Subject: robot cell for small machining centres

Hello,

We sell small machining centres to job shops of two or three people. They want the machine to keep cutting after they go home. Please design an enclosed robot cell that stands with its open side against the machine, loads blanks and takes the parts away. We expect to sell 40 a year, as a mid-priced product.

The first job is a round steel blank, 24 mm across and 12 mm high, which arrives loose in buckets. One filling should be 60 kg, and the cell must hold 60 kg of output, with rejects kept apart. Jobs change often. A new blank should cost under an hour and only small, cheap pieces.

The vice sits opposite the cell's middle, 400 mm inside the machine's front and 1.3 m above the floor. Some customers clamp the blank upright, others on its side. It must reach the jaws within 0.5 mm, and the machine's door may stand open for 10 s at most per swap. The arm must carry 5 kg at its flange, gripper included. Customers own tools for ISO 9409-1-31.5-4-M5, so please keep that flange.

The cell may take 1.75 m by 1.75 m of floor with everything shut, 2.8 m of height, and weigh 1.7 t. There is 400 V three-phase at 16 A, and air at 6 bar. Expect coolant mist and chips. People walk past all day, so no drive may run with a door open or with the machine not in its place.

Our own fitters look after these cells. They must be able to replace a failed motor or gearbox on site from spare parts, without sending the arm away.

Regards,
Sales and service, machine tools

---

**What the blank and the vice ask for**

One blank weighs π/4 × 2.4² × 1.2 × 7.85 = 43 g, so 60 kg is about 1,400 blanks. Setting them out on trays is the simple answer. At 30 mm pitch, a tray field of 1104 × 660 mm holds 36 × 22 = 792, and somebody has to place each one. A vibrating bowl takes loose blanks, but its track is cut for one shape, and jobs change often. I choose a hopper, a flat feeder and a camera above it. A new blank then needs a new camera recipe, four fingers and one nest plate.

A SCARA arm would reach the vice, but its tool axis stays vertical, so it can't lay a blank on its side. Six axes can. The arm stands 320 mm in front of the cell's middle, between machine and feeder. The vice is then 770 + 400 − 320 = 850 mm from its axis. The upper arm is 380 mm, the forearm 410 mm with an 80 mm offset, and the shoulder stands 105 mm forward. That gives 105 + 380 + 418 = 903 mm to the wrist centre, and the tool adds to it.

With one gripper, the arm would visit the machine twice per part. Two grippers back to back take the finished part out and put the blank in during one visit. At full speed, J6 turns half round in 180/740 = 0.24 s.

**From heap to vice jaws**

The hopper is folded stainless 304. Two baffles at 35 degrees carry the heap and leave a 120 mm throat over a shaken channel, which doses the feeder. There a ribbed belt climbs at 13 degrees and drops the blanks on a level pick belt. What isn't picked is guided back. A solenoid strikes the pick belt from below to turn blanks over, and an infrared backlight shows their outline. Each drum motor gives 3 N m at 30 mm, or 100 N. Ten kilograms of blanks on the slope ask 98 × (0.29 + 0.22) = 50 N with friction at 0.3.

A suction cup lifts a blank wherever it lies, but not to half a millimetre. So the cup sets it down in an acetal nest with a 24.5 mm hole, and a vee-fingered gripper takes it from there.

Good parts and rejects each have a chute at 35 degrees and a bin of their own. Both bins stand in a drawer in a closed bay, away from the controls. The drawer runs out 450 mm, which brings the bins clear of the cell's side.

Full, the drawer weighs about 95 kg. Open, and with someone leaning on its front with 300 N, it tips the bay over the floor plate's edge with 932 × 0.375 + 300 × 0.58 = 524 N m. Screws along the bay's back alone would have to hold 524/0.393 = 1.3 kN there, on a fold of 2 mm sheet. So both side walls are also screwed to the rail under the deck, with shims between. That is 0.81 m above the floor plate, and they press on the rail with only 524/0.81 = 650 N.

**An arm that fitters can take apart**

A bought arm is the obvious choice, and at 40 a year perhaps the cheaper one. But a sealed arm usually goes back to its maker for a failed gearbox. I build this one round bought reducers, frameless motors, brakes and bearings, in drives that are held by screws.

J2 has the hardest work. Even with all 5 kg at the fingertips, the load lies at most 0.97 m from J2: 5 × 9.81 × 0.97 = 48 N m. I estimate 17.5 kg of arm beyond J2, 0.4 m out on average, which adds 69 N m. That makes 117 N m at full stretch. The motor gives 1.75 N m. Through 80:1 at 80 % that would be 112 N m, which is 5 too few, so J2 is geared at 100:1. That gives 1.75 × 100 × 0.8 = 140 N m rated, with 360 N m peak. At the vice, the arm is bent and needs about 90 N m. The brake holds 2 × 100 = 200 N m. At 240 deg/s the reducer's input turns at 4000 rpm, its limit on grease. At 80:1, J2 could reach 300 deg/s.

J1 carries only inertia, so it has the same motor with an 80:1 reducer, for 300 deg/s. That makes its reducer a spare unlike J2's. I put the inertia at 11 kg m² at full stretch, so J1's peak of 290 N m gives 26 rad/s² before the rotor's own inertia. Its crossed roller bearing sees about 145 N m of tilt and takes 580. J3 needs about 46 N m and is rated 67. For J4 and J5, the fingertips lie 173 mm from the wrist centre, so they need 8.5 N m plus the wrist's own weight, and have 10. J6 sees 5 × 9.81 × 0.078 = 3.8 N m of its 7.

A hose bundle outside the arm would catch in the machine. The harness runs inside, through hollow shafts and trunnions. Cables and tubes fill 156 of the 415 mm² in the J1 pipe. In the narrowest, at J6, only air tubes and sensor leads remain.

J1 turns a full 360 degrees, so a fixed stop would get in its way. A pin under the turntable throws over a swinging dog instead, which stops the arm 3 degrees past either end. At peak torque, the pin sees 290/0.09 = 3.2 kN.

**Processes for forty a year**

Base, shoulder, upper arm, elbow and forearm are sand cast in A356 and milled. Die-casting tools would never pay, and machining such hollow links from solid wastes most of the block. Most walls are 5 to 10 mm, and cast faces have draft. Motor housings and shafts are turned. Arm covers are printed in nylon powder, except for a flat aluminium one on the base, and all are sealed with rubber gaskets against mist.

The cell itself is laser-cut, folded and sawn steel. Four posts of 5 mm sheet, 125 mm wide, are welded to 80 mm box rails. The deck is 20 mm S235 plate, about 350 kg: weight that I want under a fast arm. Two box beams lie beneath the bolts of the arm's plate. Doors hold 6 mm polycarbonate with steel beads. Acrylic would be cheaper, but it is brittle. The polycarbonate is coated on both sides against scratches and coolant.

**Power, air and stopping**

Rail-mounted switchgear stands in an IP66 cabinet with an IP65 gland plate under the deck; transformer, arm controller and vision computer have IP54 cases of their own. Cables climb inside the posts. Three door switches, two coded docking switches, the bay's switch and the stop buttons act on one safety relay. It opens two contactors and the controller's safe torque off.

**Putting it together**

Frame first, then floor and controls, deck with chutes, feeder and hopper, arm, roof, doors, drawer and panels. Each motor is built on the bench. The arm grows from the base outward while the harness is threaded. For service, four screws free the forearm from its hub; hub and bearing then come off in front of the J4 drive. The J3 and J5 motors lie behind side covers. J1 means lifting off everything above it.

**Check against the brief**

- Floor: met. 1550 mm wide and 1575 mm deep over screw heads and the stop button, of 1750 mm each way. That leaves 175 mm for the plugs at the rear.
- Height: met, 2526 of 2800 mm over the camera rails.
- Mass: met by estimate, about 1500 of 1700 kg.
- 60 kg of blanks: met for room, with over 60 litres above the baffles and about 15 needed. The hopper's strength is to be tested. Its edge is at 1862 mm, too high a lift from the floor, so a platform with a handrail and locking wheels has to come with the cell; it isn't in the model yet. At 500 mm high, it leaves the edge 1362 mm above the feet. Filling is done in small buckets through an open door, which stops the cell.
- 60 kg of output: to be tested. One bin has the room. The slides are rated 160 kg a pair, spread evenly along them. With the drawer open, that bends them with 1570 × 0.2 = 314 N m where their fixed rails end. The full drawer asks 932 × 0.283 = 264 N m, but someone leaning on its front with 300 N adds 300 × 0.488 = 146 N m, which is too much. Near the front's rear end, all of that push and more falls on one slide, and a person's whole weight is worse still. So stronger slides have to be chosen before release, and a sign on the front has to forbid leaning on it. Neither is drawn so far. The bay, held by floor and rail, must still show that it carries the full drawer when it is open. A full bin weighs over 60 kg, too much to lift out, so both bins are screwed to their tray and have to be emptied in portions. Opening the drawer stops the cell.
- Vice position and both ways of clamping: met by reach, as the wrist centre has to stand 850 − 154 = 696 mm from the J1 axis and gets to 903 mm. The room round the vice for the cup and the second gripper is to be tested.
- 5 kg: met by estimate at J2, for a load held still. At full stretch, J2 needs 117 N m and is rated 140. J4 and J5 have 1.5 N m left for the wrist's own weight, which has to be worked out, as have all axes' torques over a cycle with the load moving.
- Flange: met, with four M5 threads on a 31.5 mm circle round a 20 mm recess.
- 0.5 mm, 10 s and the one-hour change: to be tested.
- Supply: met. The cell draws 3 kW, and 16 A gives 11 kVA. Air is 6 bar.
- Mist and chips: to be tested on the arm, and chips also in the nest and the grippers.
- Stopping with a door open or the machine away: provided for in the circuit, to be tested.
- Repair on site: missed at J1, J2 and J3, as nothing carries the arm while their drives are out. To be tested at J4, J5 and J6. Motors and gearboxes are held by screws, but for a gearbox the harness has to be drawn back first, and a pressed trunnion at J3, or a pressed bearing at J4 and J5, must be pulled as well. Stators are glued and end shields shrunk in, so a motor is changed whole, at J1, J2, J4 and J6 together with its gearbox.
- Price: not costed. The arm is the risk, and has to be costed against a bought one before release.

Some weak spots remain. The lift belt's ribs haven't been tried with blanks. Thick bosses beside thin walls may leave shrinkage, so the first castings are to be radiographed. Reducer and encoder sizes must be checked against suppliers' drawings. The J1 stop is meant for peak torque, still to be load tested, and not for an overrun at full speed. The panes are tougher than acrylic, but they aren't reckoned to stop the arm, so the controller's safe zone has to keep it short of them and of the J1 stop. That must be proved at full speed with 5 kg.

Besides the platform, the stronger slides and the sign, one more change is still to come, and it too holds up the release: a stand that carries the arm while the J1 or J2 drive, or J3's motor or gearbox, is out. It must bear the 17.5 kg beyond J2, and for J1 the shoulder with the J2 drive as well. The arm's pose for each repair, the places where the stand holds the links, and its footing on the deck have to be worked out. The model that follows doesn't have it.

design.py (build123d, millimetres) builds the pieces and their assembly, and ends with product, the parts list, where each made piece names the folder of its shop programs. Part 1 of 7:

FILE: design.py
"""A guarded CNC tending cell with a six-axis arm, a twin-belt feeder and a hopper."""

import math
from bisect import bisect
from collections import defaultdict, namedtuple
from contextlib import contextmanager
from functools import cache
from itertools import accumulate

from build123d import *


# ---------------------------------------------------------------- sizes: the arm
# Every link is drawn with X along it, Y up and Z across, toward the arm's right side.
ARM_X, ARM_Y = 50, -320
SHOULDER_OFFSET, SHOULDER_HEIGHT = 105, 306
UPPER_ARM, ELBOW_OFFSET, FOREARM, WRIST = 380, 80, 410, 85
SWING, LEAN, BEND, ROLL = 46, 10, 102, 90
J2 = (SHOULDER_OFFSET, SHOULDER_HEIGHT)
WALL = 7  # of the large castings
LINK_GAP = 2
STOCK = 2  # left on cast faces that are machined
DRAFT = 1.5

BASE_R, BASE_H, BASE_FOOT, BASE_BOLTS, BASE_LUG = 85, 178, 14, 150, 15
BOX_BACK, BOX_W, BOX_H = 155, 134, 130
BOX_SEAT, BOX_WINDOW, BOX_MID = -127, (96, 80), 68
BOX_SCREWS = [(y, BOX_MID + z) for y in (-42, 42) for z in (-49, 49)]
BOX_PORTS, BOX_SOCKET = [(-108, -50), (-108, 50)], -102
CONNECTOR_X, CONNECTOR, CONNECTOR_SCREWS, CONNECTOR_WAYS = -60, (43, 140, 29), [(x, y) for x in (-16, 16) for y in (-65, 65)], (-22, 22)  # housing size 24B, under the arm's plate
PLUG_H, PLUG_SCREWS = 76, [(0, -54), (0, 54)]
BASE_PINS, BASE_PIN_DEPTH, PIN_SLOT = [(58, -73), (58, 73)], 9, (7, 6)  # the second pin stands in a slot that points at the first
DRUM_R, DRUM_TOP, DRUM_LIP, DRUM_FLAT, DRUM_PAD = 108, 252, 8, -83, [(-42, 206), (-42, 230)]
DRUM_FOOT = BASE_H + LINK_GAP
SHOULDER_FOOT = DRUM_FOOT + DRUM_LIP  # the drum's lip is a turntable of its own, which the shoulder stands on
TURNTABLE_PILOT, TURNTABLE_PCD, TURNTABLE_SCREWS, SHOULDER_BOSS = 150, 184, range(188, 400, 42), 16  # the screws lie clear of the connector box and of the drum's flat
STOP_R, STOP_TURN, STOP_PIN, STOP_DROP = 90, 150, 12, 12  # the J1 stop: a hardened pin under the turntable, which throws a dog on the base over
DOG_SEAT, DOG_SPACER, DOG_Z, DOG_T, DOG_HORN, DOG_SHANK, DOG_SLOT, DOG_RIM, DOG_SWING, DOG_PIVOT = 80, 5.5, 50, 10, (16, 128), 24, 78, 12, 9, 10
BUFFER, BUFFER_PIN, BUFFER_SEAT, DOG_RIB = (36, 12), (16, 40), 24, 24  # the dog's slot ends on a polyurethane buffer, whose pin stands in a rib of the base
GASKET_T, GASKET_GAP = 1, 0.8  # as cut and as squeezed
BARREL_R, BARREL_END, EAR_SEAT, EAR_COVER = 70, 20, -86, 20
EAR = [(*J2, BARREL_R), (40, 240, 50)]  # outlines are chains of circles (x, y, r); a negative r is a hollow
HUB_RELIEF = [(-20, 275, 20), (150, 203, 20), (150, 330, 20)]  # room for the upper arm to swing
EAR_SCREWS = [(4, 234), (53, 205), (161, 296), (115, 362), (52, 326)]

ARM_PART, ARM_SEAT, ARM_TRAY, ARM_FORK, ARM_COVER = BARREL_END + LINK_GAP, 74, 62, 52, 19
ARM_CROWN = 7  # the sides stand this much inside the widest line
ARM_TOP = [(268, -205, -150), (UPPER_ARM, 0, 77), (190, 560, -500)]
HUB_R = 75
ARM_SIDE = [(0, 0, HUB_R), (160, -660, -600), *ARM_TOP]
ELBOW_MOTOR_X = 140
ARM_NEAR = [(ELBOW_MOTOR_X, 0, 60), *ARM_TOP[:2], (215, 560, -500)]
ARM_NOSE = (186, -22, 108)
FORK_FLOOR, FORK_SLOPE = 200, 20
NEAR_SCREWS = [(205, -42), (205, 44), (336, -46), (340, 51), (443, 0)]
HUB_SCREWS, FAR_SEAM, FAR_LAP = [(-59, 0), (60, -51), (60, 54)], 120, 10
GATE_PAD = (88, -32)
FAR_SCREWS = HUB_SCREWS + NEAR_SCREWS

ELBOW_HALF, ELBOW_BOSS, ELBOW_NOSE, ELBOW_BACK, ELBOW_END, ELBOW_WALL = 50, 60, 142, -72, -100, 6
ELBOW_ROWS = [(ELBOW_BACK, 8, 124, -46, 46, 3.4), (-45, -16, 137, -48, 48, 3.6), (0, -32, 152, -49, 49, 3.6), (45, -20, 158, -49, 49, 3.4), (72, 10, 157, -49, 49, 3),
              (95, 27, 153, -49, 49, 2.7), (113, 31, 146, -48, 48, 2.4), (130, 32, 131, -47, 47, 2.1), (ELBOW_NOSE, 33, 127, -47, 47, 2)]
ELBOW_LUG = (132, 141, 134, 6)  # the pad for J4's zero mark: from x, to x, top, half width
ELBOW_CAP_SCREWS = [(108, 0), (30, -22), (30, 22)]
ELBOW_HATCH = (68, 30)  # height and radius of the opening under the cap

FOREARM_ROOT, FOREARM_WALL = ELBOW_NOSE + 1.5, 5
HUB_D, HUB_BORE, HUB_END, HUB_SCREWS_X, HUB_PIN = 76, 52, 174, 154, (0, 32)  # the forearm slips off its hub, which opens the way to the J4 drive
FOREARM_ROWS = [(FOREARM_ROOT, -47, 47, -47, 47, 2), (175, -45, 45, -45, 45, 2), (225, -42, 42, -42, 42, 2.2), (270, -41, 41, -42, 42, 2.8), (305, -40, 40, -41, 41, 3), (345, -33, 33, -38, 38, 3)]
WRIST_MOTOR_X = 296
CHEEK = [(WRIST_MOTOR_X, 0, 39), (FOREARM, 0, 39)]
CHEEK_SEAT, CHEEK_TRAY, CHEEK_FORK, CHEEK_COVER, CHEEK_CROWN, CROTCH, SCALLOP_R = 44, 38, 32, 18.5, 2, 326, 31.5
CHEEK_SCREWS = [(x, y) for x in (317, 353, 389) for y in (-31, 31)]
WRIST_R, WRIST_NOSE_R, WRIST_HALF, WRIST_BACK, WRIST_SWING = 36, 31.5, 30, -33, 145
LID_SEAT, LID_SCREWS = -26, [(y, z) for y in (-23, 23) for z in (-14, 14)]
FLANGE_D, FLANGE_T, FLANGE_PCD, FLANGE_RECESS = 40, 10, 31.5, (20, 6)  # ISO 9409-1-31.5-4-M5

# Motors and strain wave reducers, all. Z is the axis, toward the output.
# step: where the journal ends in front; lead: the hole for the stator's three wires.
# press: the interference of what sits on the shaft's ends; shrink: that of the end shield, which goes into the warmed housing.
Motor = namedtuple("Motor", "name d stator stack rotor ball bearing front flange shield brake brake_d ring spacer step stub bore pipe seal pipe_seal screw pcd lead press shrink")
LARGE = Motor("Large", d=76, stator=70, stack=36, rotor=44, ball="6806", bearing=(30, 42, 7), front=9, flange=8, shield=8, brake=12, brake_d=68, ring=40, spacer=6, step=4, stub=18,
              bore=26, pipe=(25, 1), seal=(30, 40, 4), pipe_seal=(25, 32, 4), screw=3, pcd=56, lead=6, press=0.045, shrink=0.09)
MEDIUM = Motor("Medium", d=54, stator=50, stack=16, rotor=30, ball="6804", bearing=(20, 32, 7), front=9, flange=5, shield=8, brake=10, brake_d=50, ring=30, spacer=5, step=4, stub=13,
               bore=17, pipe=(16, 0.5), seal=(20, 28, 4), pipe_seal=(16, 22, 3), screw=3, pcd=42, lead=3.5, press=0.04, shrink=0.08)
SMALL = Motor("Small", d=42, stator=38, stack=16, rotor=24, ball="6802", bearing=(15, 24, 5), front=7, flange=5, shield=6, brake=8, brake_d=38, ring=24, spacer=5, step=3, stub=11,
              bore=12, pipe=(11, 0.5), seal=(15, 23, 3), pipe_seal=(11, 17, 4), screw=2, pcd=32, lead=3.5, press=0.03, shrink=0.08)
# Sizes 40, 20 and 17 are flat units, size 25 is a cup unit. Rated and peak N m: 144 and 364 at 80:1 and more at 100:1, 24 and 74, 11 and 23 at 50:1 or 16 and 37 at 80:1, 67 and 157.
# On grease, size 40 takes 4000 rpm at its input, which is what J1 and J2 ask at full speed.
# Their crossed roller bearings take a tilt of 580, 91, 64 and 156 N m. screws: the first one's angle and their number; depth: of the output's threads.
Reducer = namedtuple("Reducer", "d flange pcd screws screw body length out out_pcd out_turns out_screw depth web pin pin_turn pin_h motor")
SIZE_40 = Reducer(d=126, flange=14, pcd=116, screws=(15, 12), screw=5, body=105, length=37, out=88, out_pcd=74, out_turns=range(0, 360, 45), out_screw=8, depth=18, web=8, pin=8, pin_turn=22.5, pin_h=5, motor=LARGE)
SIZE_25 = Reducer(d=107, flange=10, pcd=96, screws=(0, 8), screw=5, body=85, length=42, out=66, out_pcd=46, out_turns=range(0, 360, 45), out_screw=6, depth=16, web=7, pin=6, pin_turn=22.5, pin_h=4, motor=LARGE)
SIZE_20 = Reducer(d=70, flange=9, pcd=62, screws=(22.5, 8), screw=3, body=54, length=21, out=45, out_pcd=36, out_turns=range(0, 360, 60), out_screw=4, depth=10, web=8, pin=4, pin_turn=30, pin_h=4, motor=MEDIUM)
SIZE_17 = Reducer(d=62, flange=14, pcd=55, screws=(0, 6), screw=3, body=47, length=12, out=37, out_pcd=31, out_turns=range(45, 330, 30), out_screw=3, depth=7, web=4.5, pin=4, pin_turn=0, pin_h=2.4, motor=SMALL)
J6_TURN = -90  # the J6 drive is turned so far, to keep its screws off the wrist's flats and its plugs out of the harness's way
J6_RELIEF = (41.7, 11)  # the end shield swells the rear of the J6 housing by 0.07, and that end must still pass the wrist's bore
SEAT_PLAY = 0.05  # on the diameter of a pilot
PRESS, PLUG_GRIP, FLOAT = 0.02, 0.04, 0.3  # FLOAT: between a support bearing and its shoulder
SEAL_40, SEAL_25 = (105, 125, 8), (85, 100, 8)
BEARING_6812, BEARING_6806 = (60, 78, 10), LARGE.bearing
J1_SUNK, J2_SUNK = 38, 26  # the drives sit this deep in their castings
J1_FACE = BASE_H - J1_SUNK + LARGE.flange + SIZE_40.flange  # a reducer's datum: the output side of its flange
J2_FACE = BARREL_END - J2_SUNK + LARGE.flange + SIZE_40.flange
J3_FACE, J4_FACE, J5_FACE, J6_FACE = -ARM_TRAY, 95, -CHEEK_TRAY, WRIST - FLANGE_T - SIZE_17.length
OUT_PROUD, OUT_PILOT = 3, 2
ZERO_MARK = (3, 2)  # a dimple on each side of a joint; the two stand in line where the axis is at its zero
# A belt stage, 1:1: pitch diameter and width of a pulley, the belt's thickness, and the motor's flange with its four screws. The motor slides on them to set the tension; their heads stay clear of the belt.
Belt = namedtuple("Belt", "name motor pitch width t d flange pcd screw head hole")
ELBOW_BELT = Belt("Elbow", LARGE, pitch=50.9, width=14, t=2, d=93.5, flange=8, pcd=85, screw=4, head="Button", hole=5.5)
WRIST_BELT = Belt("Wrist", SMALL, pitch=25.5, width=8, t=1.2, d=57, flange=10.5, pcd=50, screw=3, head="Cap", hole=4)
WASHER, LARGE_WASHER = {3: (7, 3.2, 0.5), 4: (9, 4.3, 0.8), 6: (12, 6.4, 1.6), 8: (16, 8.4, 1.6)}, (18, 6.4, 1.6)
# A saddle ties the harness down: where it stands in its link, its turn, and the height and diameter of the bundle that it spans
SADDLES = {"Base": ((15, -47.5, 0), 6, 22, 23), "Upper arm": ((190, 0, ARM_TRAY + 1.5), 0, 11.5, 23), "Forearm": ((333, 0, CHEEK_TRAY + 1.5), 0, 12, 15)}
HARNESS_D = 16.8  # of the feeder's cables

ELBOW_TRUNNION = dict(pilot=66, flange=86, pcd=76, screw=4, bore=36)
WRIST_TRUNNION = dict(pilot=43, flange=58, pcd=51, screw=3, bore=27)
LINER_WALL, LINER_PLAY, LINER_PROUD, LINER_SKIRT, LINER_HOOD = 1.3, 0.4, 2, 12, 16.5  # skirt and hood reach down to these heights over the J6 axis
TOOL_D, TOOL_L, TOOL_BORE, ADAPTER_BORE, PORT_Z, TOOL_BLOCK, TOOL_SCREWS, TOOL_PINS = 60, 36, 12, (16, 20), 14, (44, 60, 56), [(0, -23), (0, 23)], [(-16, 0), (16, 0)]
AIR_WAY, BARB_AT, BARB_L, O_RING, O_RING_SEAT = 2.5, 6.5, 9, (4, 1.5), 1.15  # the tool block is the air's manifold
CUP_L, NOZZLE_Z, NOZZLE_L, BLOCK_PLUG = 50, 6, 48, (12, 44)
BLANK_D, BLANK_H = 24, 12  # the blank that fingers and nest are cut for
GRIPPER, GRIPPER_Z, GRIPPER_VENT, JAW_AT, JAW_STROKE = (44, 34, 34), 33, (0, 14), 9, 3
GRIPPER_SCREWS, GRIPPER_PINS, GRIPPER_PORT = [(-15, -12), (15, 12)], [(-15, 12), (15, -12)], 14
JAW_SENSOR, JAW_SENSOR_AT, JAW_SENSOR_SCREWS, LEAD_AT = (28, 8, 4), (-1, 9), (-9, 5), (4, 24)  # on each gripper's side; its lead enters the adapter
FINGER, FINGER_FOOT, FINGER_FACE, FINGER_SCREW, JAW_SCREW = (14, 12, 18), 6, 8, 4, JAW_AT - 3
FINGER_PINS = [(11, -3), (11, 3)]

CLEAR = {2: 2.4, 3: 3.4, 4: 4.5, 5: 5.5, 6: 6.6, 8: 9, 10: 11, 12: 13.5, 16: 17.5}
PITCH = {2: 0.4, 3: 0.5, 4: 0.7, 5: 0.8, 6: 1, 8: 1.25, 10: 1.5, 12: 1.75, 16: 2}
CORE = {2: 1.6, 3: 2.5, 4: 3.3, 5: 4.2, 6: 5, 8: 6.8, 10: 8.5, 12: 10.2, 16: 14}
SPOT = {3: 6.5, 4: 8, 5: 10, 6: 11, 8: 15, 10: 18, 12: 20}
SUNK_HEAD = {3: 6.72, 4: 8.96, 5: 11.2, 6: 13.44, 8: 17.92, 12: 26.88}

# ---------------------------------------------------------------- sizes: the cell
# A side is drawn as the front one, at y = -HALF, and turned about Z.
HALF, POST, POST_T, POST_RETURN, POST_FOOT, POST_TOP = 770, 125, 5, 85, 8, 2344
SPAN = HALF - POST  # half the clear width between two posts
GAP, DECK_GAP, SHIM_T = 2, 4, 1.5
LIGHT_Z, LIGHT_H, LIGHT_W, LIGHT_WINDOW = 2204, 70, 116, (96, 56)
FOOT_PLATE_Z, FOOT_PLATE_T, CAP_T = 44, 16, 8
RAIL, RAIL_WALL, LOW_RAIL_WALL, LOW_RAIL_Z, RAIL_BACK = 80, 6, 4, 50, 3
RAIL_Y = -HALF + RAIL_BACK + RAIL / 2
DECK, DECK_T, FLOOR_T = 972, 20, 8
HIGH_RAIL_Z = DECK - DECK_T - RAIL / 2
FLOOR = LOW_RAIL_Z + RAIL / 2 + FLOOR_T
FLOOR_SIZE, FLOOR_BEAMS, BEAM_SCREWS = (1280, 1448), (-230, 230), (-500, 0, 500)
DECK_SCREWS, DECK_EYES = (-480, 0, 480), [(-300, 520), (300, 520)]  # with two of the arm plate's threads, these take the eyes that lift the deck
EDGE_H, EDGE_SCREWS, EDGE_SCREW_Z = 86, (-558, 0, 558), 930
SHEET = 2
PANEL_Z, PANEL_BAND, PANEL_RECESS, PANEL_RETURN, INSERT_HALF, INSERT_BAND = (90, 858), 157, 30, 32, 460, 136
PANEL_MID, PANEL_HALF = sum(PANEL_Z) / 2, (PANEL_Z[1] - PANEL_Z[0]) / 2
STUD_HOLE, LATCH_BARREL = 6.5, (22, 18)
STUDS = [(x, z) for x in (-330, 330) for z in (-268, 268)]  # about the panel's middle
VENTS, VENT_SLOT, VENT_PITCH, VENT_ROWS = [(x, z) for x in (-270, 270) for z in (-132, 132)], (40, 9), (50, 19), 7
LATCH_X, LATCH_Z, LATCH_D, LATCH_SLOT, PANEL_PINS, PANEL_PIN_IN = 407, 797, 12, (22, 8), (-350, 350), 20
PANEL_LIFT, HOOK_TIP, HOOK_HOLE, PANEL_EARTH = 10, (8, 5), 12, (STUDS[0][0], -620)  # an unlatched panel hangs in two hooks until it is lifted
STRIP_Z, STRIP_SCREWS = (974, 1156), [(x, z) for x in (-465, 465) for z in (1000, 1130)]
SILL, SILL_Z, DUCT, DUCT_AT, END_PLATE_T = (40, 60), 1190, (30, 50), (-713, 1056), 5
END_PLATE_SCREWS = [(-712, 1002), (-712, 1190)]
SCREEN, SCREEN_AT, STOP_AT, MAIN_AT, MAINS_AT, AIR_AT, CNC_AT = (192, 138), (0, 1065), (-180, 1092), (190, 1085), (340, 1085), (600, 1110), (-220, 1035)  # on the rear strip
RESET_AT, ACCESS_AT, PENDANT_AT, STRIP_RETURN = (-260, 1092), (-340, 1092), (-320, 1035), 25
STRIP_BOX, STRIP_BOX_X, BOX_ENTRY, BOX_ENTRY_AT, DECK_ENTRY, DECK_ENTRY_AT = (300, 77, 150), 265, (36, 56), (38, 1044), 30, (-612, 666)  # a closed box lies behind each half of the rear strip
MAINS_UNITS = [("Main switch", "Main contacts", MAIN_AT, 22), ("Mains gland", "Panel nut M25", MAINS_AT, 25)]  # each with its nut, its place and its thread
BUTTON_UNITS = [("Stop button", "Stop contacts", STOP_AT, 22), ("Reset button", "Button contacts", RESET_AT, 22), ("Access button", "Button contacts", ACCESS_AT, 22),
                ("CNC socket", "Panel nut M25", CNC_AT, 25), ("Pendant socket", "Panel nut M25", PENDANT_AT, 25)]
STEM_L, STOP_BLOCK, MAIN_BLOCK = 14, (30, 40, 44), (48, 54, 56)
DOOR_Z, DOOR_HALF, DOOR_T, WINDOW_Z, WINDOW_HALF, WINDOW_R, DOOR_SWING = (1226, 2336), 638, 3, (1303, 2266), 564, 45, 95
PANE_T, PANE_LAP, DOOR_BAR, DOOR_BARS, BAR_HALF, STILE = 6, 20, (25, 40), (1256, 2312), 586, (25, 15)
BEAD_L, BEAD_T, BEAD_TOE, BEAD_SCREWS, BEAD_PILOT = 960, 1.5, 22, range(-450, 451, 300), 3.3  # four beads behind a door's border hold its pane
HINGE_AXIS, HINGES, HINGE_SCREWS, LOCK_Z, LOCK_SCREWS = (630, -761), (1400, 2080), [(-730, -30), (-730, -10)], 1780, [(-740, -25), (-740, 25)]
STAY_PIVOT, STAY_SLIDER, STAY_BUSH, STAY_Z, STAY_T, LUG_T = (400, -730), (300, -690), (16, 8, 16), 2338, 3, 5  # the bush: flanges, neck and height
GRIP_AT, GRIP_L, GRIP_R = (95, 1425), 190, 36
GUIDE, GUIDE_WALL, GUIDE_Y, GUIDE_SCREWS, SHEAVE_IN, SHEAVE_Z = (80, 40), 5, -696, (1150, 2150), 20, 2312
ROPE_LUG, ROPE_LUG_Z = (36, 30), 2320
ROOF_HALF, ROOF_TUBE, ROOF_WALL, ROOF_BOLT, ROOF_SHEET_Z = 720, (60, 40), 5, 672, 2368
ROOF_TOP, ROOF_Y = POST_TOP + ROOF_TUBE[1], ROOF_HALF - ROOF_TUBE[0] / 2
SWITCH_X, SWITCH, SWITCH_SCREWS, BRACKET_W, BRACKET_T, BRACKET_SCREWS = -446, (26, 30, 88), (-28, -72), 36, 4, (-10, 10)  # both docking switches end a gap's width behind the front
PROFILE, LONG_RAIL_X, LONG_RAIL_HALF, CROSS_RAIL, CROSS_RAIL_Y, TOP_RAIL_X, TOP_RAIL = 45, -278, 708, (-540, -80), 240, -215, (130, 330)
ROOF_WINDOW, CAMERAS, FRONT_LIGHT_AT = (-170, 160, 90, 110), (135, 185), (-35, 150)

PLATE, PLATE_T, PLATE_BOLTS = 290, 30, 260
ARM_Z = DECK + PLATE_T
DECK_BEAMS = (ARM_X - PLATE_BOLTS / 2, ARM_X + PLATE_BOLTS / 2)
STAND_AT, STAND, STAND_T, STAND_RODS, ROD_D, ROD_L, NEST_T = (-375, -322), 200, 10, 156, 16, 312, 6
STAND_CABLE, SENSOR_THREAD = (-60, 76), (12, 1)  # M12 x 1 of IEC 60947-5-2
STAND_SCREWS, NESTS = [(-50, 0), (50, 0)], [(0, -52, 96, 36), (0, 52, 96, 36), (-58, 0, 44, 44), (58, 0, 44, 44)]
CHUTES, CHUTE, CHUTE_WALL, CHUTE_SLOPE, CHUTE_SCREWS = [(520, -370), (520, -70)], 140, (-100, 80, 132), 35, (-65, 65)  # a wall's two ends and its depth
BAY_X, BAY_Y, BAY_SCREWS, SHELF_Z, BIN, BIN_X, BIN_Z, MAT_T = (225, 685), (-540, 100), (-470, -220, 40), 300, (400, 300, 220), 520, 545, 6  # a closed bay keeps the bins from the controls
BAY_TIES = (BAY_Y[0] - 30, BAY_Y[1] + 30)  # here the bay is screwed to the high rail too, so that a full, open drawer can't tip it
BIN_SCREWS = [(x, y) for x in (-130, 130) for y in (-90, 90)]  # about a bin's middle; their heads lie in holes of the mat
# The right panel is the front of a drawer, which carries both bins out of the bay. Pressed in by DRAWER_PUSH, it springs open
SLIDE_AT, SLIDE, SLIDE_TRAVEL, SLIDE_SCREWS, RUNNER_SCREWS = (232, 565), (500, 19, 70), 450, [(x, z) for x in (30, 420) for z in (-27, 27)], (110, 270, 430)
DRAWER_T, DRAWER_RAISE, DRAWER_PUSH, DRAWER_EAR, DRAWER_STUDS, TRAY_X, TRAY_LIP = 3, 2, 4, (36, 200), [(2, -80), (2, 80)], (304, 730), 40
DRAWER_ROOM, EAR_NOTCH = DRAWER_PUSH + 2, (12, 76)  # the latch keepers stand this far behind the front; a notch in each ear passes the end of its slide
BAY_SWITCH, BAY_SWITCH_SCREWS, BAY_TAG_T = (200, 474), [(0, -25), (0, 25)], 8

FEEDER_AT, FEEDER, FEEDER_H, FEEDER_R, FEEDER_T = (-48, 340), (1104, 660), 365, 85, 8
RIM_T, RIM_OPENING, SKIRT_IN, SKIRT_SCREWS, SKIRT_LAP, SKIRT_SEAM = 30, (994, 559), 5, (70, 290), 11, 0.5
PULLS, PULL_Z, PULL = (-310, 110), 56, (122, 28)
COLUMN = (40, 25)
COLUMN_END, COLUMN_SIDE = (FEEDER[k] / 2 - SKIRT_IN - SHEET - COLUMN[1] / 2 for k in (0, 1))
COLUMN_X, COLUMN_Y = 410, 60  # the skirts' seams lie here, where their screws are clear of the hopper's leg
COLUMNS, END_COLUMNS = [(x, y) for x in (-COLUMN_X, COLUMN_X) for y in (-COLUMN_SIDE, COLUMN_SIDE)], [(-COLUMN_END, -COLUMN_Y), (COLUMN_END, COLUMN_Y)]
FEEDER_BOLTS, FEEDER_CABLES = [(x, y) for x in (-150, 150) for y in (-300, 300)], (-180, -300)
CROSSING_Z, FEED_Z = 60, 10  # where cables pass the cheeks: over the base, and between a belt's runs
BELT_W, BELT_T, DRUM_D, DRUM_SPAN, CHEEK_T, CONVEYOR_W, CONVEYOR_Y, BED_L = 258, 2, 60, 960, 4, 264, 137, 880
PICK_HEAD, LIFT_HEAD, LIFT_SLOPE = (-482, 251), (-452, 318), 13  # the left drums, in the feeder's x and z
AXLE_D, AXLE_SHIM, AXLE_CABLE, LEAD_SLOT, DRUM_CROWN = 30, 1, (0, -11.5), (6, 90), 0.5  # a shim takes up the room at each end of an axle; the motor's lead comes up an open slot
AXLE_END = CONVEYOR_W / 2 - AXLE_SHIM
CHEEK_FEET = [(x, 18) for x in (-380, 380)]
BACKLIGHT_X, BACKLIGHT, FLIPPER_AT, FLIPPER_STROKE = 412, (160, 200), (278, 26), 12
FLIPPER_RISE = 2  # the striker gathers speed under the belt, and ends only this far over the bed
LANE_GUIDE_X, LANE_GUIDE_L, LANE_GUIDE_TURN, LANE_GUIDE_H, LANE_GUIDE_GAP = 95, 170, 30, 16, 4  # it steers the blanks over flipper and backlight, and stays clear of the struck belt
RIB, RIB_PITCH, BELT_GAP = (2, 1.5), 12, 2.5  # a blank that lands on edge settles between the lift belt's ribs and is carried up
BACKLIGHT_SCREWS, FLIPPER_SCREWS = [(x, y) for x in (-92, 92) for y in (-90, 90)], [(0, -36), (0, 36)]
DEFLECTOR_R, DEFLECTOR_TURN, DEFLECTOR_H, DEFLECTOR_T, DEFLECTOR_TAIL, DEFLECTOR_SCREWS, RETURN_X, DROP_X = 120, 45, 45, 3, 60, (-45, -15), 420, 350
HEAD_HOOD_AT, HEAD_HOOD_W, HEAD_HOOD_R, HEAD_HOOD_RISE, HEAD_HOOD_TURN, HEAD_HOOD_FOOT = (-523, 56), 110, 32, 8, 130, 22  # on the rim, over the lift belt's head
HEAD_HOOD_SCREWS = [(-13, -35), (-13, 35)]
DEFLECTOR_TAB, BELT_STOP_IN, BELT_STOP_H = 32, 20, 49
HOPPER_X, HOPPER_Y, HOPPER_HALF, HOPPER_TOP, HOPPER_KNEE, OUTLET, OUTLET_Z = 293, FEEDER_AT[1], (259, 282), 1862, 1600, 85, 1415
HOPPER_FEET, HOOD_X, HOOD_TOP, HOOD_CUT = (-55, 55), (-195, 250), 2036, 142
LEG_X, LEG_Y, LEG_TOP, LEG_T, LEG_FEET = 516, (62, 372), 1486, 3, (-110, 110)
BRIDGE_Z, BRIDGE_T, SHAKER_W, SHAKER_H, CHANNEL_Y, CHANNEL_H = 294, 6, 110, 76, (-272, 180), 66
SHAKER_SCREWS, CHANNEL_SCREWS = [(x, y) for x in (-40, 40) for y in (-85, 85)], [(0, -60), (0, 60)]

# Under the deck, all. A rail device: x, rail, width, height, depth. A box: x, y, width, depth, height.
# All that is live at 400 or 200 V lies in a sealed case: the cabinet, the mains box, or the transformer's and the controller's own. A case: width, depth, height.
CASE_T, CASE_RIM, CASE_LID, LID_IN, CASE_SCREW_IN = 1.5, 20, 3, 5, 11
CABINET_Y, CABINET, CABINET_FEET, GLAND_PLATE, GLAND_Y = 340, (1000, 250, 600), [(x, y) for x in (-420, 420) for y in (60, 200)], (880, 190, 6), 110
BACKPLATE, BACKPLATE_T, BACKPLATE_OFF, BACKPLATE_STUDS, DIN_RAILS, DIN_L = (950, 550), 3, 19, [(x, z) for x in (-455, 0, 455) for z in (-255, 255)], (400, 170), 900
BACKPLATE_Y = CABINET_Y + BACKPLATE_OFF + BACKPLATE_T
DIN_SCREWS = (15 - DIN_L / 2, 0, DIN_L / 2 - 15)
DEVICES = {"Breaker": ((-380,), 0, 54, 86, 70), "Contactor": ((-280, -190), 0, 45, 80, 86), "Power supply": ((-60,), 0, 110, 124, 120), "Safety relay": ((70,), 0, 23, 100, 114),
           "PLC": ((220,), 0, 130, 100, 75), "Network switch": ((380,), 0, 45, 110, 90), "Terminal row": ((-200,), 1, 300, 56, 46), "Feeder driver": ((80, 160, 240), 1, 36, 100, 100),
           "Transformer breaker": ((-395,), 1, 45, 90, 76), "Supply breaker": ((395,), 1, 54, 86, 70), "Drive breaker": ((330,), 1, 54, 86, 70)}
BOXES = {"Arm controller": (-60, -330, 430, 330, 190), "Transformer": (-400, 130, 260, 200, 260), "Vision computer": (60, 130, 240, 180, 90)}
AIR_UNITS = {"Air regulator": (-1, 60, 130, 64), "Valve block": (1, 140, 70, 60)}  # they vent, so they hang outside on the cabinet's ends: side, width, height, depth
AIR_SWITCH = (20, 36)
FLOOR_EARTH, FRAME_EARTH, DECK_EARTH, STRIP_EARTH, EARTH_LUG = (-560, 300), -400, (-470, 620), (340, 1030), 1.8
FANS, FAN, FAN_Y, FAN_SCREWS = (-270, 270), 120, -700, 105


# ---------------------------------------------------------------- sketches and features
BELOW, ABOVE = (Align.CENTER, Align.CENTER, Align.MAX), (Align.CENTER, Align.CENTER, Align.MIN)
SUB, CUT_TO = Mode.SUBTRACT, Mode.INTERSECT


def polar(r, degrees):
    return r * math.cos(math.radians(degrees)), r * math.sin(math.radians(degrees))


def circle_of(pcd, count, start=0, centre=(0, 0)):
    return [(centre[0] + x, centre[1] + y) for x, y in (polar(pcd / 2, start + 360 * k / count) for k in range(count))]


def grid(xs, ys):
    return [(x, y) for x in xs for y in ys]


def moved(points, at):
    return [(x + at[0], y + at[1]) for x, y in points]


def both(v):
    return -v, v


def facing(axis, at, x=0.0, y=0.0):
    """The plane that looks along an axis ("+X" ... "-Z") at that coordinate. Its x and y are the other two axes; seen from behind, y is turned over."""
    k, sign = "XYZ".index(axis[1]), 1 if axis[0] == "+" else -1
    unit = [Vector(1, 0, 0), Vector(0, 1, 0), Vector(0, 0, 1)]
    u, v = [unit[i] for i in range(3) if i != k]
    return Plane(unit[k] * at + u * x + v * y, x_dir=u, z_dir=unit[k] * sign)


def spots(axis, at, points):
    """Places on such a plane, each given by its other two coordinates in the order x, y, z."""
    return [facing(axis, at, *p).location for p in points]


def chain(circles, inset=0.0, z=0.0):
    """The face whose outline runs anticlockwise round a chain of circles and their tangents."""
    rings = [(Vector(x, y, z), r - inset) for x, y, r in circles]
    ways = [math.atan2((b - a).Y, (b - a).X) + math.asin((r - s) / (b - a).length) for (a, r), (b, s) in zip(rings, rings[1:] + rings[:1])]
    on = lambda k, way: rings[k][0] + Vector(math.sin(way), -math.cos(way)) * rings[k][1]
    edges = []
    for k, (_, r) in enumerate(rings):
        turn = (ways[k] - ways[k - 1]) % math.tau - (math.tau if r < 0 else 0)
        edges += [Edge.make_three_point_arc(on(k, ways[k - 1]), on(k, ways[k - 1] + turn / 2), on(k, ways[k])), Edge.make_line(on(k, ways[k]), on((k + 1) % len(rings), ways[k]))]
    return Face(Wire(edges))


def outline(points, plane=Plane.XY):
    """A face from corners (u, v); a third number rounds that corner, or chamfers it if it is negative."""
    corners, runs = [Vector(*p[:2]) for p in points], []
    for k, p in enumerate(points):
        here, size = corners[k], p[2] if len(p) > 2 else 0
        back, on = (corners[k - 1] - here).normalized(), (corners[(k + 1) % len(points)] - here).normalized()
        half = math.acos(max(-1, min(1, back.dot(on)))) / 2
        reach = size / math.tan(half) if size > 0 else -size
        runs.append((here + back * reach, here + (back + on).normalized() * (size / math.sin(half) - size) if size > 0 else None, here + on * reach))
    edges = []
    for (a, mid, b), (c, *_) in zip(runs, runs[1:] + runs[:1]):
        if (a - b).length > 1e-6:
            edges.append(Edge.make_three_point_arc(a, mid, b) if mid else Edge.make_line(a, b))
        if (b - c).length > 1e-6:
            edges.append(Edge.make_line(b, c))
    face = Face(Wire(edges))
    return plane * (face if face.normal_at().Z > 0 else -face)


def folded(points, t, plane=Plane.XY, r=None):
    """The section of a bent sheet: one face runs through the points, the metal lies to their left. A third number is that bend's inside radius."""
    path, near, far = [Vector(*p[:2]) for p in points], [], []
    lefts = [Vector(-d.Y, d.X) for d in ((b - a).normalized() for a, b in zip(path, path[1:]))]
    for k, p in enumerate(path):
        before, after = lefts[max(k - 1, 0)], lefts[min(k, len(lefts) - 1)]
        q, turn = p + (before + after) * (t / (1 + before.dot(after))), before.cross(after).Z
        inside = points[k][2] if len(points[k]) > 2 else r or t
        radii = (0, 0) if abs(turn) < 1e-9 else (inside + t, inside) if turn > 0 else (inside, inside + t)
        near.append((p.X, p.Y, radii[0]))
        far.append((q.X, q.Y, radii[1]))
    return outline(near + far[::-1], plane)


def lathe(points):
    """A turned body about Z, from its half section (r, z)."""
    with BuildPart() as part:
        revolve(outline(points, Plane.XZ), Axis.Z)
    return part.part


def ring(outer, inner, z0, z1, edge=0.0):
    return lathe([(inner / 2, z0, -edge * bool(inner)), (outer / 2, z0, -edge), (outer / 2, z1, -edge), (inner / 2, z1, -edge * bool(inner))])


def block(x, y, z):
    return Solid.make_box(x[1] - x[0], y[1] - y[0], z[1] - z[0], Plane((x[0], y[0], z[0])))


def bores(places, *steps, lead=0.0, cone=None):
    """Cuts a stepped hole (diameter, depth), ... at each place. lead: a chamfer at its mouth; cone: a countersink's diameter."""
    mouth, sink = steps[0][0] / 2, (cone - steps[0][0]) / 2 if cone else lead
    section, top = [(0, 0), (mouth + sink, 0)], sink
    for d, depth in steps:
        section += [(d / 2, -top)] * bool(top) + [(d / 2, -depth)]
        top = depth
    tool = lathe(section + [(0, -top)])
    add([place * tool for place in places], mode=SUB)


def tapped(places, size, depth, through=False):
    """Threaded holes; a blind one is drilled four pitches deeper."""
    bores(places, (size, depth), *[(CORE[size], depth + 4 * PITCH[size])] * (not through))


def pillow(circles, z0, z1, crown, inset=0.0):
    """A side of a link: widest at z0, and curving in by crown toward z1."""
    return Solid.make_loft([chain(circles, inset + crown * (0.35 * f + 0.65 * f * f), z0 + (z1 - z0) * f).outer_wire() for f in (0, 0.5, 1)])


def tapered(circles, z0, z1, inset=0.0, draft=DRAFT):
    face = chain(circles, inset, z0)
    return Solid.extrude_taper(face if z1 > z0 else -face, Vector(0, 0, z1 - z0), draft)


def post(x, y, r, z0, z1, draft=DRAFT):
    """A round boss that narrows from z0 to z1."""
    return Solid.make_cone(r, r - abs(z1 - z0) * math.tan(math.radians(draft)), abs(z1 - z0), Plane((x, y, z0), x_dir=(1, 0, 0), z_dir=(0, 0, z1 - z0)))


UPRIGHT, FORWARD = Rot(-90, 0, 0), Rot(0, 90, 0)  # turn a body's Z into a link's Y, and into its X


def section(x, y0, y1, z0, z1, n):
    """A link's outline across X; n: 2 an ellipse, 4 nearly square. Both halves lean in from the parting at z = 0."""
    y, half, edges = (y0 + y1) / 2, (y1 - y0) / 2, []
    for high in (z1, z0):
        lean = math.tan(math.radians(DRAFT)) * abs(high)
        turns = [k * math.pi / 400 for k in range(401)]
        rise = [abs(math.sin(t)) ** (2 / n) if 0 < k < 400 else 0 for k, t in enumerate(turns)]
        fine = [Vector(x, y + (half - lean * r) * math.copysign(abs(math.cos(t)) ** (2 / n), math.cos(t)), high * r) for t, r in zip(turns, rise)]
        run = [0, *accumulate((b - a).length for a, b in zip(fine, fine[1:]))]
        marks = [(bisect(run, s := run[-1] * k / 12) - 1, s) for k in range(1, 12)]
        points = [fine[0], *(fine[i] + (fine[i + 1] - fine[i]) * ((s - run[i]) / (run[i + 1] - run[i])) for i, s in marks), fine[-1]]
        ways = [Vector(0, -lean, way * high).normalized() * (run[-1] / 12) for way in (1, -1)]
        edges.append(Edge.make_spline(points, ways, parameters=list(range(13)), scale=False))
    return Wire(edges)


def body(rows, wall=0.0, count=14):
    """A smooth solid along X through rows (x, y0, y1, z0, z1, n), or the room inside it."""
    steps = [math.hypot(b[0] - a[0], max(abs(v - u) for u, v in zip(a[1:5], b[1:5]))) for a, b in zip(rows, rows[1:])]
    rates = [[(v - u) / h for u, v in zip(a, b)] for a, b, h in zip(rows, rows[1:], steps)]
    slopes = [rates[0], *([2 * p * q / (p + q) if p * q > 0 else 0 for p, q in zip(a, b)] for a, b in zip(rates, rates[1:])), rates[-1]]
    rows = [(r[0], *(r[i] + wall * math.hypot(1, s[i] / s[0]) * (1 if i % 2 else -1) for i in range(1, 5)), r[5]) for r, s in zip(rows, slopes)]
    wires = []
    for i in range(count):
        s, k = i * sum(steps) / (count - 1), 0
        while k < len(steps) - 1 and s > steps[k]:
            s, k = s - steps[k], k + 1
        t, h = s / steps[k], steps[k]
        wires.append(section(*[(1 + 2 * t) * (1 - t) ** 2 * a + t * (1 - t) ** 2 * h * p + t * t * (3 - 2 * t) * b + t * t * (t - 1) * h * q for a, b, p, q in zip(rows[k], rows[k + 1], slopes[k], slopes[k + 1])]))
    return Solid.make_loft(wires)


# ---------------------------------------------------------------- the arm's skin
@cache
def base_skin():
    """Drawn with Z up; the connector box lies toward -X."""
    with BuildPart() as part:
        add(post(0, 0, BASE_R, 0, BASE_H, 1))
        lugs = circle_of(BASE_BOLTS * math.sqrt(2), 4, 45)
        for lug in lugs:
            add(tapered([(lug[0] / 2, lug[1] / 2, 34), (*lug, BASE_LUG)], 0, BASE_FOOT, draft=3))
        add(post(0, 0, BASE_R + 6, 0, BASE_FOOT - 3, 12))
        with BuildSketch():
            with Locations((-BOX_BACK / 2, 0)):
                RectangleRounded(BOX_BACK, BOX_W, 3)
        extrude(amount=BOX_H, taper=1)
    return part.part


@cache
def shoulder_skin():
    with BuildPart() as part:
        add(UPRIGHT * lathe([(0, SHOULDER_FOOT), (DRUM_R, SHOULDER_FOOT), (DRUM_R, DRUM_TOP + 0.5, 13), (0, DRUM_TOP + 0.5)]))
        eaves = DRUM_TOP - (DRUM_R + 5) * math.tan(math.radians(DRAFT))
        extrude(outline([(DRUM_FOOT, DRUM_FLAT), (eaves + 1, DRUM_FLAT), (DRUM_TOP, 0), (eaves, DRUM_R + 5), (DRUM_FOOT, DRUM_R + 5)], Plane.YZ), DRUM_R + 5, both=True, mode=CUT_TO)
        add(tapered(HUB_RELIEF, DRUM_R + 5, BARREL_END - 1), mode=SUB)
        add(tapered(EAR, 0, EAR_SEAT))
        add(tapered([(*p, 9) for p in DRUM_PAD], DRUM_FLAT + 1, EAR_SEAT, draft=10))
        add(post(*J2, BARREL_R - 0.5, 0, BARREL_END))
    return part.part


@cache
def upper_arm_skin():
    with BuildPart() as part:
        add(pillow(ARM_SIDE, ARM_PART, -ARM_SEAT, ARM_CROWN))
        with BuildPart(mode=SUB):  # the near half ends in a round nose, clear of the shoulder
            add(block((-90, ARM_NOSE[0] - 30), (-90, 90), (-ARM_SEAT - 1, ARM_PART)))
            add(post(*ARM_NOSE, ARM_PART, -ARM_SEAT - 1), mode=SUB)
        add(pillow(ARM_SIDE, ARM_PART, ARM_SEAT, ARM_CROWN))
    return part.part


def arm_fork(more=0.0):
    """The gap between the upper arm's ears; its floor slopes so that the elbow can turn over."""
    floor = Plane((FORK_FLOOR, 0, 0), x_dir=(*polar(1, FORK_SLOPE), 0), z_dir=(*polar(1, FORK_SLOPE - 90), 0))
    half = ARM_FORK + more
    return Solid.extrude(outline([(-more, -half, 12 + more), (300, -half), (300, half), (-more, half, 12 + more)], floor.offset(-160)), floor.z_dir * 320)


@cache
def elbow_skin():
    with BuildPart() as part:
        add(body(ELBOW_ROWS))
        for side in both(ELBOW_HALF):
            add(post(0, 0, ELBOW_BOSS, 0, side))
        x0, x1, top, half = ELBOW_LUG
        for side in both(half):
            extrude(outline([(x0 - 6, top - 11), (x1, top - 11), (x1, top, 2), (x0, top, 2)]), half, dir=(0, 0, side), taper=DRAFT)
    return part.part


@cache
def forearm_skin():
    with BuildPart() as part:
        for side in both(CHEEK_SEAT):
            add(tapered(CHEEK, 0, side, draft=math.degrees(math.atan(CHEEK_CROWN / CHEEK_SEAT))))
        add(body(FOREARM_ROWS))
    return part.part


@cache
def wrist_fork(more=0.0):
    """The gap between the forearm's ears, scalloped where the tool lies at the ends of the wrist's swing."""
    half = CHEEK_FORK + more
    gap = [(CROTCH - more, -half, half - 4), (FOREARM + 60, -half), (FOREARM + 60, half), (CROTCH - more, half, half - 4)]
    with BuildPart() as part:
        extrude(outline(gap, Plane.XZ), 60, both=True)
        add([Pos(FOREARM, 0) * Rot(0, 0, turn) * FORWARD * ring(2 * (SCALLOP_R + more), 0, 30, 170) for turn in both(WRIST_SWING)])
    return part.part


def cover_skin(circles, inset, seat, height, edge, wall=0.0):
    """A side cover that stands on z = seat and rises away from z = 0; with wall, the room inside it."""
    top = seat + math.copysign(height - wall, seat)
    with BuildPart() as part:
        add(tapered(circles, seat, top, inset + wall, 8))
        fillet(part.edges().filter_by_position(Axis.Z, top - 0.01, top + 0.01), edge - wall)
    return part.part


def elbow_cap_skin(wall=0.0):
    x0, y0, y1, z0, z1, n = ELBOW_ROWS[0]
    depth, y, slope = x0 - ELBOW_END - wall, (y0 + y1) / 2, []
    for turn in range(0, 91, 10):
        out, rise = polar(1, turn)
        edge = wall + (depth - 6) * (1 - out) + 8 * rise
        slope.append(section(x0 - depth * (0.25 * turn / 90 + 0.75 * rise), y0 + edge * 1.2, y1 - edge * 1.2, z0 + edge * 0.8, z1 - edge * 0.8, n))
    return Solid.make_loft(slope)


# ---------------------------------------------------------------- the arm's castings
def drive_seat(place, r, depth, wall):
    """The pocket of a drive: a pilot for its flange and a bore for its motor. Returns the places for its screws' threads."""
    bores([place], (r.d + SEAT_PLAY, depth), (r.motor.d + 1, depth + wall + 4), lead=0.5)
    return [place * Pos(*p, -depth) for p in flange_holes(r)]


def flange_holes(r):
    return circle_of(r.pcd, r.screws[1], r.screws[0])


def output_holes(r):
    return [polar(r.out_pcd / 2, turn) for turn in r.out_turns]


def output_pin(r):
    return polar(r.out_pcd / 2, r.pin_turn)


def belt_holes(belt, centre=(0, 0)):
    return circle_of(belt.pcd, 4, 45, centre)


def output_seat(place, r, through, spot=0.0):
    """Holes for a reducer's output, whose face is the place's plane; the link lies toward +Z. spot: how far beyond the web the washers' way is cut."""
    bores([place * Pos(*output_pin(r)) * Rot(180, 0, 0)], (r.pin, r.pin_h + 1))
    bores([place * Pos(*p, r.web + spot) for p in output_holes(r)], *[(WASHER[r.out_screw][0] + 1, spot)] * bool(spot), (CLEAR[r.out_screw], spot + r.web + 1))
    bores([place * Pos(0, 0, r.web + 4)], (through, r.web + 5))


def zero_mark(axis, at, *point):
    bores(spots(axis, at, [point]), ZERO_MARK)


@cache
def base_room():
    under = BASE_H - J1_SUNK - 14
    with BuildPart() as part:
        add(lathe([(0, -1), (BASE_R - 9, -1), (BASE_R - 12, under, 8), (0, under)]))
        with BuildSketch(Plane.XY.offset(-1)):
            with Locations((BOX_SEAT / 2 + WALL / 2, 0)):
                RectangleRounded(-BOX_SEAT - WALL, BOX_W - 2 * WALL - 2, 8)
        extrude(amount=BOX_H - WALL + 1, taper=0.5)
        rib = [(DOG_SEAT - BUFFER_SEAT - 8, under + 1), (DOG_SEAT - BUFFER_SEAT, DOG_Z - 10, 5), (BASE_R, DOG_Z - 16), (BASE_R, under + 1)]
        extrude(outline(rib, Plane.XZ.rotated((0, 0, STOP_TURN + 180))), DOG_RIB / 2, both=True, mode=SUB)
    return part.part


DOG = Rot(0, 0, STOP_TURN + 180) * facing("+X", DOG_SEAT, 0, DOG_Z).location


def pin_slot():
    with BuildSketch() as sketch:
        with Locations(BASE_PINS[1]):
            SlotOverall(*PIN_SLOT, rotation=90)
    return sketch.face()


def make_arm_base():
    with BuildPart() as part:
        add(base_skin())
        add(base_room(), mode=SUB)
        add(block((-BOX_BACK - 1, BOX_SEAT), both(BOX_W), (-1, BASE_H)), mode=SUB)
        tapped(drive_seat(Pos(0, 0, BASE_H), SIZE_40, J1_SUNK, 14), 5, 15, through=True)
        bores(spots("+Z", BASE_FOOT + 1, grid(both(BASE_BOLTS / 2), both(BASE_BOLTS / 2))), (SPOT[8], 2), (CLEAR[8], BASE_FOOT + 2))
        bores(spots("-Z", 0, BASE_PINS[:1]), (6, BASE_PIN_DEPTH))
        extrude(pin_slot(), BASE_PIN_DEPTH, mode=SUB)
        with BuildSketch(facing("-X", BOX_SEAT, 0, BOX_MID)):
            RectangleRounded(*BOX_WINDOW, 9)
        extrude(amount=-WALL - 3, mode=SUB)
        tapped(spots("-X", BOX_SEAT, BOX_SCREWS), 4, WALL + 2, through=True)
        tapped(spots("+Z", BOX_H, BOX_PORTS), 10, WALL + 1, through=True)
        bores([DOG * Pos(0, 0, 5)], (15, 5), (8, 20), (CORE[8], 25))
        bores([DOG * Pos(0, DOG_SLOT, 3)], (BUFFER_PIN[0], BUFFER_SEAT + 3))
        zero_mark("+X", BASE_R - 2.5, 0, BASE_H - 6)
        tapped(spots("+Z", BOX_H, grid([BOX_SOCKET], both(26))), 4, WALL + 1, through=True)
        bores(spots("+Z", BOX_H, [(BOX_SOCKET, 0)]), (14, WALL + 1))
    return part.part


def base_cover_face():
    return oblong(both(BOX_W / 2 - 3), both(BOX_H / 2 - 4), 5), [(CLEAR[4], [(y, z - BOX_MID) for y, z in BOX_SCREWS])]


def make_base_cover():
    face, holes = base_cover_face()
    with BuildPart() as part:
        add(plate(face, 3, holes))
    return part.part


def make_base_gasket():
    face, holes = base_cover_face()
    with BuildPart() as part:
        add(plate(face - oblong(both(BOX_WINDOW[0] / 2), both(BOX_WINDOW[1] / 2), 9), GASKET_T, holes))
    return part.part


def make_stop_dog():
    """. It leans on the buffer with one end of its slot. The turntable's pin throws it over, and it stops J1 three degrees past either end of its range."""
    slot = CenterArc((0, 0), DOG_SLOT, 90 - DOG_SWING, 2 * DOG_SWING)
    with BuildPart() as part:
        with BuildSketch():
            add(oblong(both(DOG_HORN[0] / 2), (DOG_SLOT, DOG_HORN[1]), 1))
            add(oblong(both(DOG_SHANK / 2), (0, DOG_SLOT)))
            SlotArc(slot, BUFFER[0] + 2 * DOG_RIM)
            Circle(15)
            SlotArc(slot, BUFFER[0] + 0.04, mode=SUB)
            Circle(DOG_PIVOT / 2, mode=SUB)
        extrude(amount=DOG_T)
    return part.part

def make_shoulder_screw():
    """ISO 7379; the shoulder is f9."""
    shoulder = (DOG_PIVOT - 0.04) / 2
    with BuildPart() as part:
        add(lathe([(0, -13), (4, -13, -0.7), (4, 0), (shoulder, 0), (shoulder, 16), (8, 16), (8, 23, -0.8), (0, 23)]))
        with BuildSketch(Plane.XY.offset(23)):
            RegularPolygon(2.5, 6, major_radius=False)
        extrude(amount=-4, mode=SUB)
    return part.part


J1_OUT, J2_OUT, J3_OUT = J1_FACE + SIZE_40.length, J2_FACE + SIZE_40.length, J3_FACE + SIZE_25.length


def turntable_screws():
    return [polar(TURNTABLE_PCD / 2, turn) for turn in TURNTABLE_SCREWS]


def make_turntable():
    """It takes the J1 output's screws, which the shoulder's barrel would hide. Z is the base's."""
    r, seal, pilot, top = SIZE_40, SEAL_40[1] / 2, TURNTABLE_PILOT / 2, J1_OUT + SIZE_40.web
    under = [(13, J1_OUT, -1), ((r.out + SEAT_PLAY) / 2, J1_OUT), ((r.out + SEAT_PLAY) / 2, J1_OUT - OUT_PILOT, -0.5), (r.body / 2 + 2, J1_OUT - OUT_PILOT), (r.body / 2 + 2, SHOULDER_FOOT), (seal, SHOULDER_FOOT), (seal, DRUM_FOOT, -0.5)]
    with BuildPart() as part:
        add(lathe(under + [(DRUM_R, DRUM_FOOT, -1), (DRUM_R, SHOULDER_FOOT, -0.5), (pilot, SHOULDER_FOOT), (pilot, SHOULDER_FOOT + 8, -0.5), (pilot - 12, SHOULDER_FOOT + 8), (pilot - 12, top, -1), (13, top, -2)]))
        output_seat(Pos(0, 0, J1_OUT), r, 26)
        bores(spots("-Z", DRUM_FOOT, turntable_screws()), (CLEAR[8], DRUM_LIP), cone=SUNK_HEAD[8])
        bores(spots("-Z", DRUM_FOOT, [polar(STOP_R, STOP_TURN)]), (STOP_PIN, DRUM_LIP))
        zero_mark("+X", DRUM_R, 0, DRUM_FOOT + DRUM_LIP / 2)
    return part.part


@cache
def shoulder_room():
    floor, inner = SHOULDER_FOOT + WALL + 1, DRUM_R - WALL
    with BuildPart() as part:
        add(UPRIGHT * lathe([(0, floor), (inner, floor, 4), (inner, DRUM_TOP - 2 - WALL, 5), (0, DRUM_TOP - WALL)]))
        add([UPRIGHT * post(*p, 12, SHOULDER_FOOT, SHOULDER_FOOT + SHOULDER_BOSS, 3) for p in [*turntable_screws(), polar(STOP_R, STOP_TURN)]], mode=SUB)
        add(block(both(DRUM_R), (DRUM_FOOT, DRUM_TOP), (-DRUM_R, DRUM_FLAT + WALL)), mode=SUB)
        add(tapered(HUB_RELIEF, DRUM_R + 5, BARREL_END - 1 - WALL, -WALL), mode=SUB)
        add(tapered(EAR, -WALL, EAR_SEAT - 1, WALL))
        add([post(*J2, BARREL_R + 2, BARREL_END, BARREL_END - J2_SUNK - 13), *(post(x, y, 8, EAR_SEAT + 20, EAR_SEAT - 2) for x, y in EAR_SCREWS)], mode=SUB)
    return part.part


def make_shoulder():
    under = lambda points: [UPRIGHT * place for place in spots("-Z", SHOULDER_FOOT, points)]
    with BuildPart() as part:
        add(shoulder_skin())
        add(shoulder_room(), mode=SUB)
        bores(under([(0, 0)]), (TURNTABLE_PILOT + SEAT_PLAY, WALL + 2), lead=0.5)
        tapped(under(turntable_screws()), 8, SHOULDER_BOSS + 1, through=True)
        bores(under([polar(STOP_R, STOP_TURN)]), (STOP_PIN, 13))
        tapped(drive_seat(Pos(*J2, BARREL_END), SIZE_40, J2_SUNK, 13), 5, 14, through=True)
        tapped(spots("-Z", EAR_SEAT, EAR_SCREWS), 4, 10)
        bores(spots("-Z", EAR_SEAT, DRUM_PAD), (5, 5))
        zero_mark("+X", J2[0] + BARREL_R - 0.5, J2[1], BARREL_END - 6)
    return part.part


@cache
def arm_trays():
    """The belt lies in the near tray and the harness in the far one."""
    trays = []
    for circles, screws, side in ((ARM_NEAR, NEAR_SCREWS, -1), (ARM_SIDE, FAR_SCREWS, 1)):
        top, floor = side * (ARM_SEAT + STOCK + 1), side * (ARM_TRAY + 1.5)
        with BuildPart() as part:
            add(tapered(circles, top, floor, ARM_CROWN + 4.5, 2))
            if side > 0:
                add(post(0, 0, 49, top, J2_OUT + SIZE_40.web + 1.5, 3))
                add(post(*GATE_PAD, 11, floor - side, top + side, 2), mode=SUB)
            for x, y in screws:
                add(post(x, y, 7.5, floor - side, top + side, 2), mode=SUB)
        trays.append(part.part)
    return trays


@cache
def upper_arm_room():
    half = ARM_TRAY - 6
    with BuildPart() as part:
        for side in both(half):
            add(tapered([(ELBOW_MOTOR_X + 2, 0, 50), (FORK_FLOOR + 40, 0, 48)], ARM_PART, side, draft=2))
        add(arm_fork(WALL), mode=SUB)
    return part.part


def make_upper_arm():
    with BuildPart() as part:
        add(upper_arm_skin())
        add([arm_fork(), upper_arm_room(), *arm_trays()], mode=SUB)
        depth = J2_OUT - ARM_PART
        bores(spots("-Z", ARM_PART, [(0, 0)]), (SEAL_40[1], SEAL_40[2]), (SIZE_40.body + 4, depth - OUT_PILOT), (SIZE_40.out + SEAT_PLAY, depth), lead=0.5)
        output_seat(Pos(0, 0, J2_OUT), SIZE_40, 40, spot=2)
        elbow, motor, t = (UPPER_ARM, 0), (ELBOW_MOTOR_X, 0), ELBOW_TRUNNION
        bores(spots("-Z", J3_FACE - 2, [elbow]), (SIZE_25.d + 2, 2), (SIZE_25.body + SEAT_PLAY, 13))
        tapped(spots("-Z", J3_FACE, moved(flange_holes(SIZE_25), elbow)), 5, 11, through=True)
        bores(spots("-Z", J3_FACE - 2, [motor]), (ELBOW_BELT.d + 1.5, 2), (LARGE.d + 2, 10))
        tapped(spots("-Z", J3_FACE, belt_holes(ELBOW_BELT, motor)), 4, 7, through=True)
        bores(spots("+Z", ARM_TRAY + 2, [elbow]), (t["flange"] + 2, 2), (t["pilot"] + SEAT_PLAY, 13))
        tapped(spots("+Z", ARM_TRAY, circle_of(t["pcd"], 4, 45, elbow)), 4, 11, through=True)
        bores(spots("+Z", ARM_TRAY + 2, [motor]), (64, 10))
        tapped(spots("-Z", -ARM_SEAT, NEAR_SCREWS) + spots("+Z", ARM_SEAT, FAR_SCREWS), 4, 10)
        zero_mark("-Y", -HUB_R, 0, ARM_PART + 6)
        zero_mark("+X", UPPER_ARM + 74, 0, ARM_FORK + 5)
    return part.part


ELBOW_POCKET = J4_FACE - SIZE_20.flange - MEDIUM.flange
